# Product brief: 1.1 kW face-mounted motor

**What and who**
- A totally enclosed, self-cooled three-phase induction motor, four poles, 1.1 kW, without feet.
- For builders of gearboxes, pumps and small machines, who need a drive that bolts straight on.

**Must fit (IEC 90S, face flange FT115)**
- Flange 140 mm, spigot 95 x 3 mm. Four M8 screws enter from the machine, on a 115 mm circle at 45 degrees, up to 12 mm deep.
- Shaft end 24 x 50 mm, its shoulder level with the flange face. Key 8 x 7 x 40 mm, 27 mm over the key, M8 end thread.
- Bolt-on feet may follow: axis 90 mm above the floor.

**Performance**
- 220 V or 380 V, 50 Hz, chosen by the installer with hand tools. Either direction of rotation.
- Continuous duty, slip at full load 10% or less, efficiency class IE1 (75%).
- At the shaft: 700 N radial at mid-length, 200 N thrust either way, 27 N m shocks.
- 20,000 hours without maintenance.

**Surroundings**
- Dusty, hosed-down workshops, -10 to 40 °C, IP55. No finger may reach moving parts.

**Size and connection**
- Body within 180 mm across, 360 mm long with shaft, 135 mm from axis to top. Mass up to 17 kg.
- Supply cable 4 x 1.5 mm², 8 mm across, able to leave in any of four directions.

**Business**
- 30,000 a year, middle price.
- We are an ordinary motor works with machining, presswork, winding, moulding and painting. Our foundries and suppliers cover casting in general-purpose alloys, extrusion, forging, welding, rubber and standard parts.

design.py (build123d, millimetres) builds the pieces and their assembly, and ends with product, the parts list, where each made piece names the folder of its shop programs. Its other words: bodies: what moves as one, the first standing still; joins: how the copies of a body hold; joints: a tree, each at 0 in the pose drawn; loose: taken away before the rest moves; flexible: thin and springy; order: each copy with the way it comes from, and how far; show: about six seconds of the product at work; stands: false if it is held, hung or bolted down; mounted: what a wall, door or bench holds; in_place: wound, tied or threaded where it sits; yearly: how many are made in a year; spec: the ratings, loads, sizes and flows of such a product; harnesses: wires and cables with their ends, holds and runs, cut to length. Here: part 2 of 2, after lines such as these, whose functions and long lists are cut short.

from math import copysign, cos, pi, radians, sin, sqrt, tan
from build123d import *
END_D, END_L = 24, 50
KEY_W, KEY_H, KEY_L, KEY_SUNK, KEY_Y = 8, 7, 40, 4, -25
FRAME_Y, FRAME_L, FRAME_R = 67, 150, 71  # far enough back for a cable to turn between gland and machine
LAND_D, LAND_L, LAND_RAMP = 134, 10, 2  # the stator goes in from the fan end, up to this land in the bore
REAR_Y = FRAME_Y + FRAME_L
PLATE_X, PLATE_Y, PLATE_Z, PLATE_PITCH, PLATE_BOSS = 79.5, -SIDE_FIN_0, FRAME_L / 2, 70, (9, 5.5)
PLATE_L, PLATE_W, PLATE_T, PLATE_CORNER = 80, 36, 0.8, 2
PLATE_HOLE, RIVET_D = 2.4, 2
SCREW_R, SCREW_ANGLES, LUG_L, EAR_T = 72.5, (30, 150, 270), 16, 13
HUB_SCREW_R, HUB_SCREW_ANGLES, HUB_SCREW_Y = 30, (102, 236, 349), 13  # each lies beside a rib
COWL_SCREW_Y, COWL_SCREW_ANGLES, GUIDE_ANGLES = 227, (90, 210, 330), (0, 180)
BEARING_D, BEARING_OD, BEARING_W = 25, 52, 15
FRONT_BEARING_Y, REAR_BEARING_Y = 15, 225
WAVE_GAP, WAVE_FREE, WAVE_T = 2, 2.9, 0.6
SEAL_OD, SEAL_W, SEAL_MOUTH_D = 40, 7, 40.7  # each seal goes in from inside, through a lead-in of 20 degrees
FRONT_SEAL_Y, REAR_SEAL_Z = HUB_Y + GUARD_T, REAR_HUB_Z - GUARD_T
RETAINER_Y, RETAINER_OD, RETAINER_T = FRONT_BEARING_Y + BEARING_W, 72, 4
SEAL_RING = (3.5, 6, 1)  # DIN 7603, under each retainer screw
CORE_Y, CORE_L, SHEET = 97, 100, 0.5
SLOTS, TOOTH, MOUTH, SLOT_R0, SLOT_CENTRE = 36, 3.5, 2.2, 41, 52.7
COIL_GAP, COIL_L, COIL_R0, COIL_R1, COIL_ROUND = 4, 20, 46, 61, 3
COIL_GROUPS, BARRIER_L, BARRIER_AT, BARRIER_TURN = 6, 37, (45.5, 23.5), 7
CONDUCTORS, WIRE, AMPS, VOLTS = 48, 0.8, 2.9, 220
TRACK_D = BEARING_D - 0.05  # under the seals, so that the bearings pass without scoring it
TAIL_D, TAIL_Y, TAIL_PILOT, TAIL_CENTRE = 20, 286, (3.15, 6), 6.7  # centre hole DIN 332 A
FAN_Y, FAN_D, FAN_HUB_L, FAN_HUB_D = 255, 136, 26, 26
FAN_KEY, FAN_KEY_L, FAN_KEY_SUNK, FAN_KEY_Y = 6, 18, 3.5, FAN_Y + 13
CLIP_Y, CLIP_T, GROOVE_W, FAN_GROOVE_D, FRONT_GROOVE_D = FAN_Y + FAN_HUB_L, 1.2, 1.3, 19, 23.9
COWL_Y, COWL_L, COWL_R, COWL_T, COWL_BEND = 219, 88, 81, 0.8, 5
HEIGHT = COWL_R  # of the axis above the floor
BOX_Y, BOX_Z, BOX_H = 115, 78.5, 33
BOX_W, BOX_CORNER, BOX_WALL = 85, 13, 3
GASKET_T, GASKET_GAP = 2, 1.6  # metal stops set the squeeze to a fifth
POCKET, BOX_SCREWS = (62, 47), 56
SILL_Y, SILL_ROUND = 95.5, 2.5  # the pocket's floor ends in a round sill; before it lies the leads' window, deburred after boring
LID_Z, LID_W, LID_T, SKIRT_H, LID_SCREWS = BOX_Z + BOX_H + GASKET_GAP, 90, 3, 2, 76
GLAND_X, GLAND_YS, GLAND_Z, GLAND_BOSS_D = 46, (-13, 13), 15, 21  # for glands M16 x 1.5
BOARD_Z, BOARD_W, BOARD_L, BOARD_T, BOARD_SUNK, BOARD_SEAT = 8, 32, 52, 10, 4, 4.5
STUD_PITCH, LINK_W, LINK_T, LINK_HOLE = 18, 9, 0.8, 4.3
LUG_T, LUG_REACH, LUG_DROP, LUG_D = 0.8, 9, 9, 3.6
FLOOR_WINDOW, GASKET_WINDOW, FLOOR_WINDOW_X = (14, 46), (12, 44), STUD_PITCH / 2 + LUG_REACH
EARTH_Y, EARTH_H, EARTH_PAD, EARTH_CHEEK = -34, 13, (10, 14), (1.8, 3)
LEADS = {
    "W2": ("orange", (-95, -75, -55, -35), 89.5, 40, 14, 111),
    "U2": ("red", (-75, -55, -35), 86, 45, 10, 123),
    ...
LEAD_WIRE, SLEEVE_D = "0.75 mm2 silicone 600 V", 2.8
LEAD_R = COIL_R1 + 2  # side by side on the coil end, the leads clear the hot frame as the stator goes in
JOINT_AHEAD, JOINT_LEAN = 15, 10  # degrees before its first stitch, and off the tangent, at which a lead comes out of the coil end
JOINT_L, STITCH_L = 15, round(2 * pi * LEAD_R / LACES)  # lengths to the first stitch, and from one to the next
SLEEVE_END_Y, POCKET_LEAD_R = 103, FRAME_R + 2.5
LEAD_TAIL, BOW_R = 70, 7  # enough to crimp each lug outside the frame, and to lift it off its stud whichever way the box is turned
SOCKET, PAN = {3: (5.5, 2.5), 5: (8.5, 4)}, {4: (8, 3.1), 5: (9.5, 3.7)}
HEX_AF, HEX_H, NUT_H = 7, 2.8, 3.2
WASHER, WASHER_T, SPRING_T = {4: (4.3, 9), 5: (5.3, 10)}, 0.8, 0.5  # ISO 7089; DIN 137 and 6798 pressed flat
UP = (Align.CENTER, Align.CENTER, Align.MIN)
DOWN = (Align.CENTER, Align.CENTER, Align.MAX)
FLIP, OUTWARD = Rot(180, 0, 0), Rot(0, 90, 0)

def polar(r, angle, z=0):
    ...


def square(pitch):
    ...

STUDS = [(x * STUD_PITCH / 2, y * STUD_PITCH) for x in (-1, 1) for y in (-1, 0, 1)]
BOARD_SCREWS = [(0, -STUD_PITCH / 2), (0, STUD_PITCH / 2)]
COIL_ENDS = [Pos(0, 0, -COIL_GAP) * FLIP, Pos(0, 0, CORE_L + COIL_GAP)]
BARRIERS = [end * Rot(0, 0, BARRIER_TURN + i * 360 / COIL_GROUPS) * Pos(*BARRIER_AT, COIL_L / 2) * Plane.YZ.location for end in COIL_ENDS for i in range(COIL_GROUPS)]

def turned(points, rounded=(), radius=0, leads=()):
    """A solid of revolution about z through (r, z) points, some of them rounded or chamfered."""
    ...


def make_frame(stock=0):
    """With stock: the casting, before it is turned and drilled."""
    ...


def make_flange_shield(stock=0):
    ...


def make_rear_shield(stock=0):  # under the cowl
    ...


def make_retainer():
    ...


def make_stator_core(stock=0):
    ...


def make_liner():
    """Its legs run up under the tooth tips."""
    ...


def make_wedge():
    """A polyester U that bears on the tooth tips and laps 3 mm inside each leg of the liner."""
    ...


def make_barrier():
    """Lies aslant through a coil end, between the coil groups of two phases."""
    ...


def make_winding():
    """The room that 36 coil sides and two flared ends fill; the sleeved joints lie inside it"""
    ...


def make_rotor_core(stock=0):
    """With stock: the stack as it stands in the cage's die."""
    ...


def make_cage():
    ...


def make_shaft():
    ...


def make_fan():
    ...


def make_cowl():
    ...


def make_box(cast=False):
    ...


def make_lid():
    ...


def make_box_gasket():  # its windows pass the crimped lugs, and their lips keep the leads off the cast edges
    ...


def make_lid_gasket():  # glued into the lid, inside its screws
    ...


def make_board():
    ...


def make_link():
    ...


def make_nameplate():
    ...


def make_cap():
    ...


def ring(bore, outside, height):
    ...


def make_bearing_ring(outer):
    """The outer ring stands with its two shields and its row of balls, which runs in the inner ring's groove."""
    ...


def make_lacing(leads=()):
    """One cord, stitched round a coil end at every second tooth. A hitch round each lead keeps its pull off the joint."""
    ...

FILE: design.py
def make_socket_screw(d, length):
    head, key = SOCKET[d]
    with BuildPart() as screw:
        Cylinder(head / 2, d, align=UP)
        chamfer(screw.edges().group_by(Axis.Z)[-1], 0.08 * d)
        Cylinder(d / 2, length, align=DOWN)
        with BuildSketch(Plane.XY.offset(d)):
            RegularPolygon(key / 2, 6, major_radius=False)
        extrude(amount=-0.55 * d, mode=Mode.SUBTRACT)
    return screw.part


def make_pan_screw(d, length):
    head, height = PAN[d]
    with BuildPart() as screw:
        Cylinder(head / 2, height, align=UP)
        fillet(screw.edges().group_by(Axis.Z)[-1], 0.6 * height)
        Cylinder(d / 2, length, align=DOWN)
        with BuildSketch(Plane.XY.offset(height)):
            Rectangle(d, d / 4)
            Rectangle(d / 4, d)
        extrude(amount=-0.55 * height, mode=Mode.SUBTRACT)
    return screw.part


def make_hex_screw(length):
    with BuildPart() as screw:
        with BuildSketch():
            RegularPolygon(HEX_AF / 2, 6, major_radius=False)
        extrude(amount=HEX_H)
        Cylinder(2, length, align=DOWN)
    return screw.part


def make_nut():
    with BuildPart() as nut:
        with BuildSketch():
            RegularPolygon(HEX_AF / 2, 6, major_radius=False)
            Circle(2, mode=Mode.SUBTRACT)
        extrude(amount=NUT_H)
    return nut.part


def make_key(length, width, height):
    with BuildPart() as key:
        with BuildSketch():
            SlotOverall(length, width)
        extrude(amount=height)
    return key.part


def make_seal():
    """Sprung lip toward +z, dust lip toward -z, grease between; drawn as fitted, without case and spring"""
    case, lip = SEAL_OD / 2 + 0.04, TRACK_D / 2 - 0.04
    return turned([(case - 0.5, 0), (case, 1), (case, SEAL_W), (case - 1.5, SEAL_W), (case - 1.5, 1.5), (lip + 2, 1.5), (lip + 2, 6),
                   (lip, 6), (lip, 5), (lip + 0.8, 1.5), (lip, 0.5), (lip, 0)])


def make_wave_washer():
    """Four waves at their free height; squeezed into its gap it presses with about 160 N."""
    rise = (WAVE_FREE - WAVE_T) / 2
    rims = [Edge.make_spline([polar(r, a, rise * cos(radians(4 * a))) for a in range(0, 360, 15)], periodic=True) for r in (22, 25.5)]
    return Pos(0, 0, (WAVE_GAP - WAVE_T) / 2) * Solid.extrude(Face.make_surface_from_curves(*rims), (0, 0, WAVE_T))


def make_circlip(groove, back):
    """DIN 471, for a groove of that diameter, and that wide opposite its gap."""
    r = groove / 2
    with BuildPart() as clip:
        with BuildSketch():
            with Locations((0, -0.5)):
                Circle(r + back - 0.5)
            with Locations((0, r + 1.5)):
                RectangleRounded(10, 5, 1.5)
            Circle(r, mode=Mode.SUBTRACT)
            Rectangle(2, groove, align=(Align.CENTER, Align.MIN), mode=Mode.SUBTRACT)
            with Locations((-3, r + 1.8), (3, r + 1.8)):
                Circle(1, mode=Mode.SUBTRACT)
        extrude(amount=CLIP_T)
    return clip.part


def make_gland():
    """M16 x 1.5, thread toward -z: hexagon, neck, ribbed nut and dome, shut by its plug."""
    flats = 19
    with BuildPart() as gland:
        with BuildSketch():
            RegularPolygon(flats / 2, 6, major_radius=False)
        extrude(amount=5)
        with BuildSketch(Plane.XY.offset(7.5)) as nut:
            RegularPolygon(flats / 2, 6, major_radius=False)
            fillet(nut.vertices(), 2)
            with Locations(*[Rot(0, 0, a) * Pos(x, flats / 2) for a in range(0, 360, 60) for x in (-3.6, -1.8, 0, 1.8, 3.6)]):
                Rectangle(0.7, 0.6, mode=Mode.SUBTRACT)
        extrude(amount=9.5)
        add(turned([(5, -8), (8, -8), (8, 10), (9, 10), (9, 23), (5, 23), (5, 21), (0, 21), (0, 19), (5, 19)], [(9, 23)], 3.8))
    return gland.part


def make_lug():
    """Its barrel hangs down the board's flank, which keeps it from turning."""
    with BuildPart() as lug:
        with BuildSketch():
            Circle(4)
            Rectangle(LUG_REACH, 3, align=(Align.MIN, Align.CENTER))
            Circle(LINK_HOLE / 2, mode=Mode.SUBTRACT)
        extrude(amount=LUG_T)
        with Locations((LUG_REACH, 0, LUG_T)):
            Cylinder(LUG_D / 2, LUG_T + LUG_DROP, align=DOWN)
    return lug.part


def make_rivet():
    return turned([(0, -5), (RIVET_D / 2 + 0.03, -5), (RIVET_D / 2 + 0.03, 0), (1.85, 0), (1.85, 1.2), (0, 1.2)], [(1.85, 1.2)], 1.1)


def on_axis(y, x=0, z=0, turn=0):
    """A place on the motor's axis, y behind the flange face."""
    return Plane((0, 0, HEIGHT), x_dir=(-1, 0, 0), z_dir=(0, 1, 0)).location * Rot(0, 0, turn) * Pos(x, z, y)


def in_box(z, x=0, y=0):
    """A place in the terminal box, z above its underside."""
    return Pos(x, BOX_Y + y, HEIGHT + BOX_Z + z)


KEY_UP = Plane((0, 0, 0), x_dir=(0, 0, 1), z_dir=(0, 1, 0)).location
NUT_Z = BOARD_Z + BOARD_T
LUG_Z = NUT_Z + NUT_H
LINK_Z = LUG_Z + LUG_T
WASHER_Z = LINK_Z + LINK_T
SPRUNG = Pos(0, 0, SPRING_T)
SLOT_ANGLES = [i * 360 / SLOTS for i in range(SLOTS)]

if __name__ == "__main__":
    liner, wedge, link, lug, gland, seal, nut, rivet = make_liner(), make_wedge(), make_link(), make_lug(), make_gland(), make_seal(), make_nut(), make_rivet()
    inner, outer, barrier = make_bearing_ring(False), make_bearing_ring(True), make_barrier()
    washer, spring4, spring5, seal_ring = ring(*WASHER[4], WASHER_T), ring(*WASHER[4], SPRING_T), ring(*WASHER[5], SPRING_T), ring(*SEAL_RING)
    shield_screw, hub_screw, cowl_screw, stud = make_socket_screw(5, 25), make_socket_screw(3, 22), make_hex_screw(10), make_hex_screw(20)
    pan4, pan5 = make_pan_screw(4, 12), make_pan_screw(5, 12)
    shield_seats = [on_axis(FRAME_Y - EAR_T, SCREW_R, turn=a) * FLIP for a in SCREW_ANGLES] + [on_axis(REAR_Y + EAR_T, SCREW_R, turn=a) for a in SCREW_ANGLES]
    cowl_seats = [on_axis(COWL_SCREW_Y, COWL_R, turn=a) * OUTWARD for a in COWL_SCREW_ANGLES]
    hub_seats = [on_axis(HUB_SCREW_Y, HUB_SCREW_R, turn=a) * FLIP for a in HUB_SCREW_ANGLES]
    box_seats = [in_box(BOX_WALL, x, y) for x, y in square(BOX_SCREWS)]
    board_seats = [in_box(BOARD_Z + BOARD_SEAT, x, y) for x, y in BOARD_SCREWS]
    lid_seats = [in_box(LID_Z - BOX_Z + LID_T, x, y) for x, y in square(LID_SCREWS)]
    earth = in_box(EARTH_H + SPRING_T + WASHER_T, 0, EARTH_Y)
    plate = Pos(PLATE_X, FRAME_Y + PLATE_Z, HEIGHT + PLATE_Y) * Plane.YZ.location
    assembly = Compound(children=[
        on_axis(FRAME_Y) * make_frame(),  # Frame-1
        on_axis(0) * make_flange_shield(),  # Flange shield-1
        on_axis(REAR_Y) * make_rear_shield(),  # Rear shield-1
        *[seat * spring5 for seat in shield_seats],  # Shield washer
        *[seat * SPRUNG * shield_screw for seat in shield_seats],  # Shield screw
        on_axis(CORE_Y) * make_stator_core(),  # Stator core-1
        *[on_axis(CORE_Y, turn=a) * liner for a in SLOT_ANGLES],  # Slot liner
        *[on_axis(CORE_Y, turn=a) * wedge for a in SLOT_ANGLES],  # Slot wedge
        on_axis(CORE_Y) * make_winding(),  # Winding-1
        *[on_axis(CORE_Y) * place * barrier for place in BARRIERS],  # Phase barrier
        on_axis(CORE_Y) * COIL_ENDS[0] * make_lacing(LEADS.values()),  # Lead lacing-1
        on_axis(CORE_Y) * COIL_ENDS[1] * make_lacing(),  # Lacing-1
        on_axis(0) * make_shaft(),  # Shaft-1
        on_axis(CORE_Y) * make_rotor_core(),  # Rotor core-1
        on_axis(CORE_Y) * make_cage(),  # Cage-1
        *[on_axis(y) * inner for y in (FRONT_BEARING_Y, REAR_BEARING_Y)],  # Bearing inner ring
        *[on_axis(y) * outer for y in (FRONT_BEARING_Y, REAR_BEARING_Y)],  # Bearing outer ring
        on_axis(FRONT_BEARING_Y - CLIP_T) * make_circlip(FRONT_GROOVE_D, 3),  # Bearing circlip-1
        on_axis(RETAINER_Y) * make_retainer(),  # Retainer-1
        *[seat * seal_ring for seat in hub_seats],  # Sealing ring
        *[seat * Pos(0, 0, SEAL_RING[2]) * hub_screw for seat in hub_seats],  # Retainer screw
        on_axis(REAR_BEARING_Y + BEARING_W) * make_wave_washer(),  # Wave washer-1
        on_axis(FRONT_SEAL_Y) * seal,  # Shaft seal-1
        on_axis(REAR_Y + REAR_SEAL_Z) * FLIP * seal,  # Shaft seal-2
        on_axis(KEY_Y, z=END_D / 2 - KEY_SUNK) * KEY_UP * make_key(KEY_L, KEY_W, KEY_H),  # Drive key-1
        on_axis(FAN_KEY_Y, z=TAIL_D / 2 - FAN_KEY_SUNK) * KEY_UP * make_key(FAN_KEY_L, FAN_KEY, FAN_KEY),  # Fan key-1
        on_axis(FAN_Y) * make_fan(),  # Fan-1
        on_axis(CLIP_Y, turn=180) * make_circlip(FAN_GROOVE_D, 2.6),  # Circlip-1
        on_axis(COWL_Y) * make_cowl(),  # Cowl-1
        *[seat * spring4 for seat in cowl_seats],  # Cowl washer
        *[seat * SPRUNG * cowl_screw for seat in cowl_seats],  # Cowl screw
        in_box(-(GASKET_T + GASKET_GAP) / 2) * make_box_gasket(),  # Box gasket-1
        in_box(0) * make_box(),  # Terminal box-1
        *[seat * spring5 for seat in box_seats],  # Box washer
        *[seat * SPRUNG * pan5 for seat in box_seats],  # Box screw
        in_box(BOARD_Z) * make_board(),  # Terminal board-1
        *[seat * spring4 for seat in board_seats],  # Board washer
        *[seat * SPRUNG * pan4 for seat in board_seats],  # Board screw
        *[in_box(BOARD_Z + BOARD_SUNK, x, y) * FLIP * stud for x, y in STUDS],  # Terminal stud
        *[in_box(z, x, y) * nut for z in (NUT_Z, WASHER_Z + WASHER_T + SPRING_T) for x, y in STUDS],  # Terminal nut
        *[in_box(LUG_Z, x, y) * Rot(0, 0, 180 * (x < 0)) * lug for x, y in STUDS],  # Ring lug
        *[in_box(LINK_Z, 0, y) * link for x, y in STUDS if x > 0],  # Link
        *[in_box(WASHER_Z, x, y) * washer for x, y in STUDS],  # Terminal washer
        *[in_box(WASHER_Z + WASHER_T, x, y) * spring4 for x, y in STUDS],  # Terminal spring washer
        in_box(EARTH_H, 0, EARTH_Y) * ring(WASHER[4][0], 8, SPRING_T),  # Earth lock washer-1
        in_box(EARTH_H + SPRING_T, 0, EARTH_Y) * washer,  # Earth washer-1
        earth * spring4,  # Earth spring washer-1
        earth * SPRUNG * make_pan_screw(4, 8),  # Earth screw-1
        *[in_box(GLAND_Z, GLAND_X, y) * Plane.YZ.location * gland for y in GLAND_YS],  # Cable gland
        in_box(LID_Z - BOX_Z - GASKET_T) * make_lid_gasket(),  # Lid gasket-1
        in_box(LID_Z - BOX_Z) * make_lid(),  # Lid-1
        *[seat * spring4 for seat in lid_seats],  # Lid washer
        *[seat * SPRUNG * pan4 for seat in lid_seats],  # Lid screw
        plate * make_nameplate(),  # Nameplate-1
        *[plate * Pos(s * PLATE_PITCH / 2, 0, PLATE_T) * rivet for s in (-1, 1)],  # Drive rivet
        on_axis(-END_L) * make_cap(),  # Shaft cap-1
    ])


def copies(name, last, first=1):
    return [f"{name}-{i}" for i in range(first, last + 1)]


def put(names, way, travel):
    return {"put": [names] if isinstance(names, str) else names, "from": list(way), "travel": travel}


def radial(angle):
    x, z, _ = polar(1, angle)
    return (-x, 0, z)


def round_axis(r, angle, y):
    """A point so many degrees from the top toward the glands."""
    z, x, _ = polar(r, angle)
    return [x, y, HEIGHT + z]


def to_top(angle, lean=0):
    """The way round the axis toward the top, leaning outward."""
    x, z, _ = polar(1, abs(angle) + lean)
    return [-x * copysign(1, angle), 0, z]


def over_axis(r, x, y):
    """The point at x, y that lies r from the axis, above it."""
    return [x, y, HEIGHT + sqrt(r**2 - x**2)]


def stator_leads():
    """Each lead is welded to its phase's end inside the front coil end, and laced along it. A glass sleeve covers the
    weld and runs on through the frame's window. The spare length lies in a bow under the box gasket."""
    ends, holds, runs, wires = {}, {}, [], []
    for i, (net, (colour, stitches, y, rise, x, bow_y)) in enumerate(LEADS.items()):
        side, start = copysign(1, stitches[0]), stitches[0] + copysign(JOINT_AHEAD, stitches[0])
        joint, sleeve_end, lug = f"{net} joint", f"{net} sleeve end", f"Ring lug-{i + 1}"
        ends[joint] = {"on": "Winding-1", "by": "weld", "at": round_axis(COIL_R1, start, y), "out": to_top(start, JOINT_LEAN)}
        # A bent lug doesn't pass between coil end and frame: it is crimped on once its lead is through the window
        ends[net] = {"on": f"Terminal stud-{i + 1}", "drawn": lug, "by": "ring M4", "fitted_in_place": True, "after": lug,
                     "at": list(in_box(LUG_Z - LUG_DROP, side * FLOOR_WINDOW_X, STUDS[i][1]).position), "out": list(UNDER)}
        sleeved = [joint]
        for n, angle in enumerate(stitches):
            name = f"{net} stitch {n + 1}"
            holds[name] = {"by": "Lead lacing-1", "after": "Lead lacing-1", "at": round_axis(LEAD_R, angle, y), "along": to_top(angle)}
            sleeved += [STITCH_L if n else JOINT_L, name]
        holds[sleeve_end] = {"at": over_axis(POCKET_LEAD_R, side * x, SLEEVE_END_Y), "along": list(BACK)}
        sleeved += [rise, over_axis(LAND_D / 2, side * x, SILL_Y - 4), sleeve_end]
        bow = [over_axis(POCKET_LEAD_R, side * (x + u * BOW_R), bow_y + v * BOW_R) for u, v in ((0, 0), (1, 1), (2, 0))]
        runs += [{"via": sleeved, "cover": "white sleeve"}, [sleeve_end, LEAD_TAIL, *bow, net]]
        wires.append([net, f"{joint}.1", f"{net}.1", f"{LEAD_WIRE} {colour}", AMPS])
    return {"name": "Stator leads", "after": f"Phase barrier-{2 * COIL_GROUPS}", "ends": ends, "holds": holds, "runs": runs, "wires": wires}


TEAL, ALLOY = "#0888a4 paint", "aluminium A380"
BEARING = "BEARING 6205-2Z C3, shielded and greased for life"
FRONT, BACK, TOP, UNDER, RIGHT = (0, -1, 0), (0, 1, 0), (0, 0, 1), (0, 0, -1), (1, 0, 0)

product = {
    "name": "Three-phase motor IEC 90S B14, 4 poles, 1.1 kW",
    "yearly": 30000,
    "pieces": {
        "Frame": {"folder": "frame", "material": ALLOY, "finish": TEAL},
        "Flange shield": {"folder": "flange_shield", "material": ALLOY, "finish": "aluminium", "inside": TEAL},  # teal but for the turned face and spigot
        "Rear shield": {"folder": "rear_shield", "material": ALLOY, "finish": TEAL},
        "Stator core": {"folder": "stator_core", "material": "electrical steel M400-50A", "finish": "steel"},
        "Slot liner": {"folder": "slot_liner", "material": "polyester film", "finish": "white plastic"},
        "Slot wedge": {"folder": "slot_wedge", "material": "PET", "finish": "white plastic"},
        "Phase barrier": {"folder": "phase_barrier", "material": "polyester film", "finish": "white plastic"},
        "Winding": {"folder": "winding", "material": "copper winding", "finish": "copper"},
        "Shaft": {"folder": "shaft", "material": "steel C45", "finish": "steel"},
        "Rotor core": {"folder": "rotor_core", "material": "electrical steel M400-50A", "finish": "steel"},
        "Cage": {"folder": "cage", "material": ALLOY, "finish": "aluminium"},
        "Retainer": {"folder": "retainer", "material": "steel DC01", "finish": "zinc steel"},
        "Fan": {"folder": "fan", "material": "PP", "finish": "black plastic"},
        "Cowl": {"folder": "cowl", "material": "steel DC01", "finish": TEAL},
        "Terminal box": {"folder": "terminal_box", "material": ALLOY, "finish": TEAL},
        "Lid": {"folder": "lid", "material": ALLOY, "finish": TEAL},
        "Box gasket": {"folder": "box_gasket", "material": "rubber NBR", "finish": "black rubber"},
        "Lid gasket": {"folder": "lid_gasket", "material": "rubber NBR", "finish": "black rubber"},
        "Terminal board": {"folder": "terminal_board", "material": "BMC", "finish": "#d8d2c0 plastic"},
        "Link": {"folder": "link", "material": "brass C260", "finish": "brass"},
        "Nameplate": {"folder": "nameplate", "material": "stainless steel 304", "finish": "stainless steel"},
        "Shaft cap": {"folder": "shaft_cap", "material": "LDPE", "finish": "#f0d400 plastic", "flexible": True},
        "Bearing inner ring": {"bought": BEARING, "material": "bearing steel 100Cr6", "finish": "steel", "grams": 35},
        "Bearing outer ring": {"bought": BEARING, "material": "bearing steel 100Cr6", "finish": "steel", "grams": 95},
        "Bearing circlip": {"bought": "circlip DIN 471 25 x 1.2", "material": "spring steel", "finish": "blackened steel", "grams": 1.9, "flexible": True},
        "Wave washer": {"bought": "wave spring washer 44 x 51 x 0.6, 2.9 high, for bearing 6205", "material": "spring steel", "finish": "blackened steel", "grams": 2.5, "flexible": True},
        "Shaft seal": {"bought": "lip seal with dust lip DIN 3760 AS 25 x 40 x 7 NBR, greased", "material": "rubber NBR", "finish": "black rubber", "grams": 7},
        "Lacing": {"bought": "flat polyester lacing cord 2 x 0.5, 1.8 m", "material": "twine", "finish": "white plastic", "grams": 1.5},
        "Lead lacing": {"bought": "flat polyester lacing cord 2 x 0.5, 1.9 m", "material": "twine", "finish": "white plastic", "grams": 1.6},
        "Drive key": {"bought": "parallel key DIN 6885 A 8 x 7 x 40", "material": "steel C45", "finish": "steel", "grams": 17},
        "Fan key": {"bought": "parallel key DIN 6885 A 6 x 6 x 18", "material": "steel C45", "finish": "steel", "grams": 5},
        "Circlip": {"bought": "circlip DIN 471 20 x 1.2", "material": "spring steel", "finish": "blackened steel", "grams": 1.3, "flexible": True},
        "Cable gland": {"bought": "cable gland M16 x 1.5, nylon, IP68, with sealing lip, cable seal and plug", "material": "PA6", "finish": "black plastic", "grams": 6,
                        "threads": [{"male": True, "d": 16, "pitch": 1.5, "from": [0, 0, 0], "to": [0, 0, -8]}]},
        "Ring lug": {"bought": "crimp ring terminal DIN 46234 4-1, for 0.5 to 1 mm2, bent 90 degrees", "material": "copper", "finish": "tin", "grams": 0.7},
        "Drive rivet": {"bought": "round head grooved pin ISO 8746 2 x 5", "material": "stainless steel 304", "finish": "stainless steel", "grams": 0.2},
        "Sealing ring": {"bought": "sealing ring DIN 7603 A 3.5 x 6 x 1, aluminium", "material": "aluminium 1050-H14", "finish": TEAL, "grams": 0.05},
        "Shield screw": {"bought": "ISO4762 M5x25", "finish": TEAL},
        "Shield washer": {"bought": "DIN137 M5", "finish": TEAL},
        "Retainer screw": {"bought": "ISO4762 M3x22", "finish": TEAL},  # set in thread-locking compound
        "Cowl screw": {"bought": "ISO4017 M4x10"},
        "Cowl washer": {"bought": "DIN137 M4"},
        "Box screw": {"bought": "ISO7045 M5x12"},
        "Box washer": {"bought": "serrated lock washer DIN 6798 A 5.3", "material": "spring steel", "finish": "zinc steel", "grams": 0.3},  # bites into the box, to earth the frame
        "Board screw": {"bought": "ISO7045 M4x12"},
        "Board washer": {"bought": "DIN137 M4"},
        "Lid washer": {"bought": "DIN137 M4", "finish": TEAL},
        "Lid screw": {"bought": "ISO7045 M4x12", "finish": TEAL},
        "Earth screw": {"bought": "ISO7045 M4x8"},
        "Earth lock washer": {"bought": "serrated lock washer DIN 6798 A 4.3", "material": "spring steel", "finish": "zinc steel", "grams": 0.2},
        "Earth washer": {"bought": "ISO7089 M4"},
        "Earth spring washer": {"bought": "DIN137 M4"},
        "Terminal spring washer": {"bought": "DIN137 M4"},
        "Terminal stud": {"bought": "ISO4017 M4x20", "material": "brass", "finish": "brass"},
        "Terminal nut": {"bought": "ISO4032 M4", "material": "brass", "finish": "brass"},
        "Terminal washer": {"bought": "ISO7089 M4", "material": "brass", "finish": "brass"},
    },
    "bodies": {
        "stator": ["Frame-1"],
        "rotor": ["Shaft-1", "Rotor core-1", "Cage-1", *copies("Bearing inner ring", 2), "Drive key-1", "Fan key-1", "Fan-1", "Circlip-1", "Bearing circlip-1"],
        "cap": ["Shaft cap-1"],
    },
    "joins": [
        ["Stator core-1", "Frame-1", "press"], ["Shaft-1", "Rotor core-1", "press"],  # both shrunk on hot
        ["Cage-1", "Rotor core-1", "overmould"], ["Lid gasket-1", "Lid-1", "glue"],
        # Dipping varnish bonds the stator's parts
        *[[name, "Stator core-1", "glue"] for name in copies("Slot liner", SLOTS)],
        *[[*pair, "glue"] for pair in zip(copies("Slot wedge", SLOTS), copies("Slot liner", SLOTS))],
        *[["Winding-1", name, "glue"] for name in copies("Slot liner", SLOTS) + copies("Phase barrier", 2 * COIL_GROUPS)],
        ["Lead lacing-1", "Winding-1", "tie"], ["Lacing-1", "Winding-1", "tie"],
        *[[name, "Shaft-1", "press"] for name in copies("Bearing inner ring", 2) + ["Drive key-1", "Fan key-1", "Fan-1"]],
        ["Shaft seal-1", "Flange shield-1", "press"], ["Shaft seal-2", "Rear shield-1", "press"],
        ["Circlip-1", "Shaft-1", "snap"], ["Bearing circlip-1", "Shaft-1", "snap"],
        *[[name, "Frame-1", "press"] for name in copies("Drive rivet", 2)],
    ],
    "joints": [
        {"name": "shaft", "type": "hinge", "on": "stator", "moves": "rotor", "at": [0, 0, HEIGHT], "axis": [0, 1, 0]},
        {"name": "cap", "type": "slide", "on": "rotor", "moves": "cap", "at": [0, 0, HEIGHT], "axis": [0, -1, 0], "range": [0, 80], "loose": True},
    ],
    "harnesses": [stator_leads()],  # the supply cable (4 x 1.5, M4 rings on U1, V1, W1 and earth), fuses and overload relay are the installer's
    "order": [
        {"group": "stator", "steps": [
            {"put": ["Stator core-1"]}, put(copies("Slot liner", SLOTS), BACK, 110),
            {"put": ["Winding-1"], "in_place": "wound"},  # wound on formers and drawn in through the slot mouths
            put(copies("Slot wedge", SLOTS), BACK, 135),
            put(copies("Phase barrier", COIL_GROUPS), FRONT, 25), put(copies("Phase barrier", 2 * COIL_GROUPS, COIL_GROUPS + 1), BACK, 25),
            {"put": ["Lead lacing-1", "Lacing-1"], "in_place": "tied"}]},  # the leads are welded on, sleeved and laced in; their tails stay out of the varnish
        {"group": "flange shield", "steps": [{"put": ["Flange shield-1"]}, put("Shaft seal-1", BACK, 35)]},
        {"group": "rear shield", "steps": [{"put": ["Rear shield-1"]}, put("Shaft seal-2", FRONT, 40), put("Wave washer-1", FRONT, 35)]},  # grease keeps the washer in its seat
        {"group": "rotor", "steps": [
            {"put": ["Rotor core-1"]}, put("Cage-1", BACK, 130),
            put("Shaft-1", BACK, 275),  # then the core's outside is ground between the shaft's centres, and the rotor balanced
            put(["Bearing inner ring-2", "Bearing outer ring-2"], BACK, 70), put("Retainer-1", FRONT, 90),
            put(["Bearing inner ring-1", "Bearing outer ring-1"], FRONT, 90), put("Bearing circlip-1", FRONT, 70),
            put("@flange shield", FRONT, 130),  # a thin sleeve over the keyway guards the seal's lips
            put(copies("Sealing ring", 3), FRONT, 20), put(copies("Retainer screw", 3), FRONT, 40)]},
        {"put": ["Frame-1"]}, put("@stator", BACK, 155),  # with the leads' tails tucked into its bore
        put("@rotor", FRONT, 240),  # once the frame has cooled, and the leads are drawn up through its window
        put(copies("Shield washer", 3), FRONT, 60), put(copies("Shield screw", 3), FRONT, 85),
        put("@rear shield", BACK, 80), put(copies("Shield washer", 6, 4), BACK, 25), put(copies("Shield screw", 6, 4), BACK, 50),
        put("Fan key-1", TOP, 15), put("Fan-1", BACK, 40), put("Circlip-1", BACK, 15), put("Cowl-1", BACK, 100),
        *[put(f"{name}-{i + 1}", radial(a), 15) for i, a in enumerate(COWL_SCREW_ANGLES) for name in ("Cowl washer", "Cowl screw")],
        put("Box gasket-1", TOP, 15), put("Terminal box-1", TOP, 15), put(copies("Box washer", 4), TOP, 35), put(copies("Box screw", 4), TOP, 45),
        {"group": "board", "steps": [{"put": ["Terminal board-1"]}, put(copies("Terminal stud", 6), UNDER, 25), put(copies("Terminal nut", 6), TOP, 20)]},
        put("@board", TOP, 35), put(copies("Board washer", 2), TOP, 25), put(copies("Board screw", 2), TOP, 35),
        put(copies("Ring lug", 6), TOP, 20), put(copies("Link", 3), TOP, 20), put(copies("Terminal washer", 6), TOP, 20),
        put(copies("Terminal spring washer", 6), TOP, 20), put(copies("Terminal nut", 12, 7), TOP, 20),
        *[put(f"Earth {name}-1", TOP, 30) for name in ("lock washer", "washer", "spring washer", "screw")], put(copies("Cable gland", 2), RIGHT, 15),
        {"group": "lid", "steps": [{"put": ["Lid-1"]}, put("Lid gasket-1", UNDER, 10)]},
        put("@lid", TOP, 15), put(copies("Lid washer", 4), TOP, 10), put(copies("Lid screw", 4), TOP, 20),
        put("Nameplate-1", RIGHT, 10), put(copies("Drive rivet", 2), RIGHT, 10),
        put("Drive key-1", TOP, 15), put("Shaft cap-1", FRONT, 55),
    ],
    "show": [{"move": {"cap": 80}, "seconds": 1.5}, {"move": {"shaft": 1800}, "seconds": 4.5, "steady": True}],
    "stands": False,
    "mounted": ["Flange shield-1"],
    "spec": {
        "volts": VOLTS, "watts": 1100,  # three phases in delta; watts at the shaft, from about 1,400 drawn
        "ip": 55, "size": [162, 359, 203], "grams": 15000,
        "mates": [["Flange shield-1", "PCD 115"], ["Flange shield-1", "M8"], ["Shaft-1", "M8"]],
        "loads": [{"joint": "shaft", "newton_metres": 27}, {"on": "Shaft-1", "newtons": 700, "way": [0, 0, -1], "at": [0, KEY_Y, HEIGHT]}],
    },
}
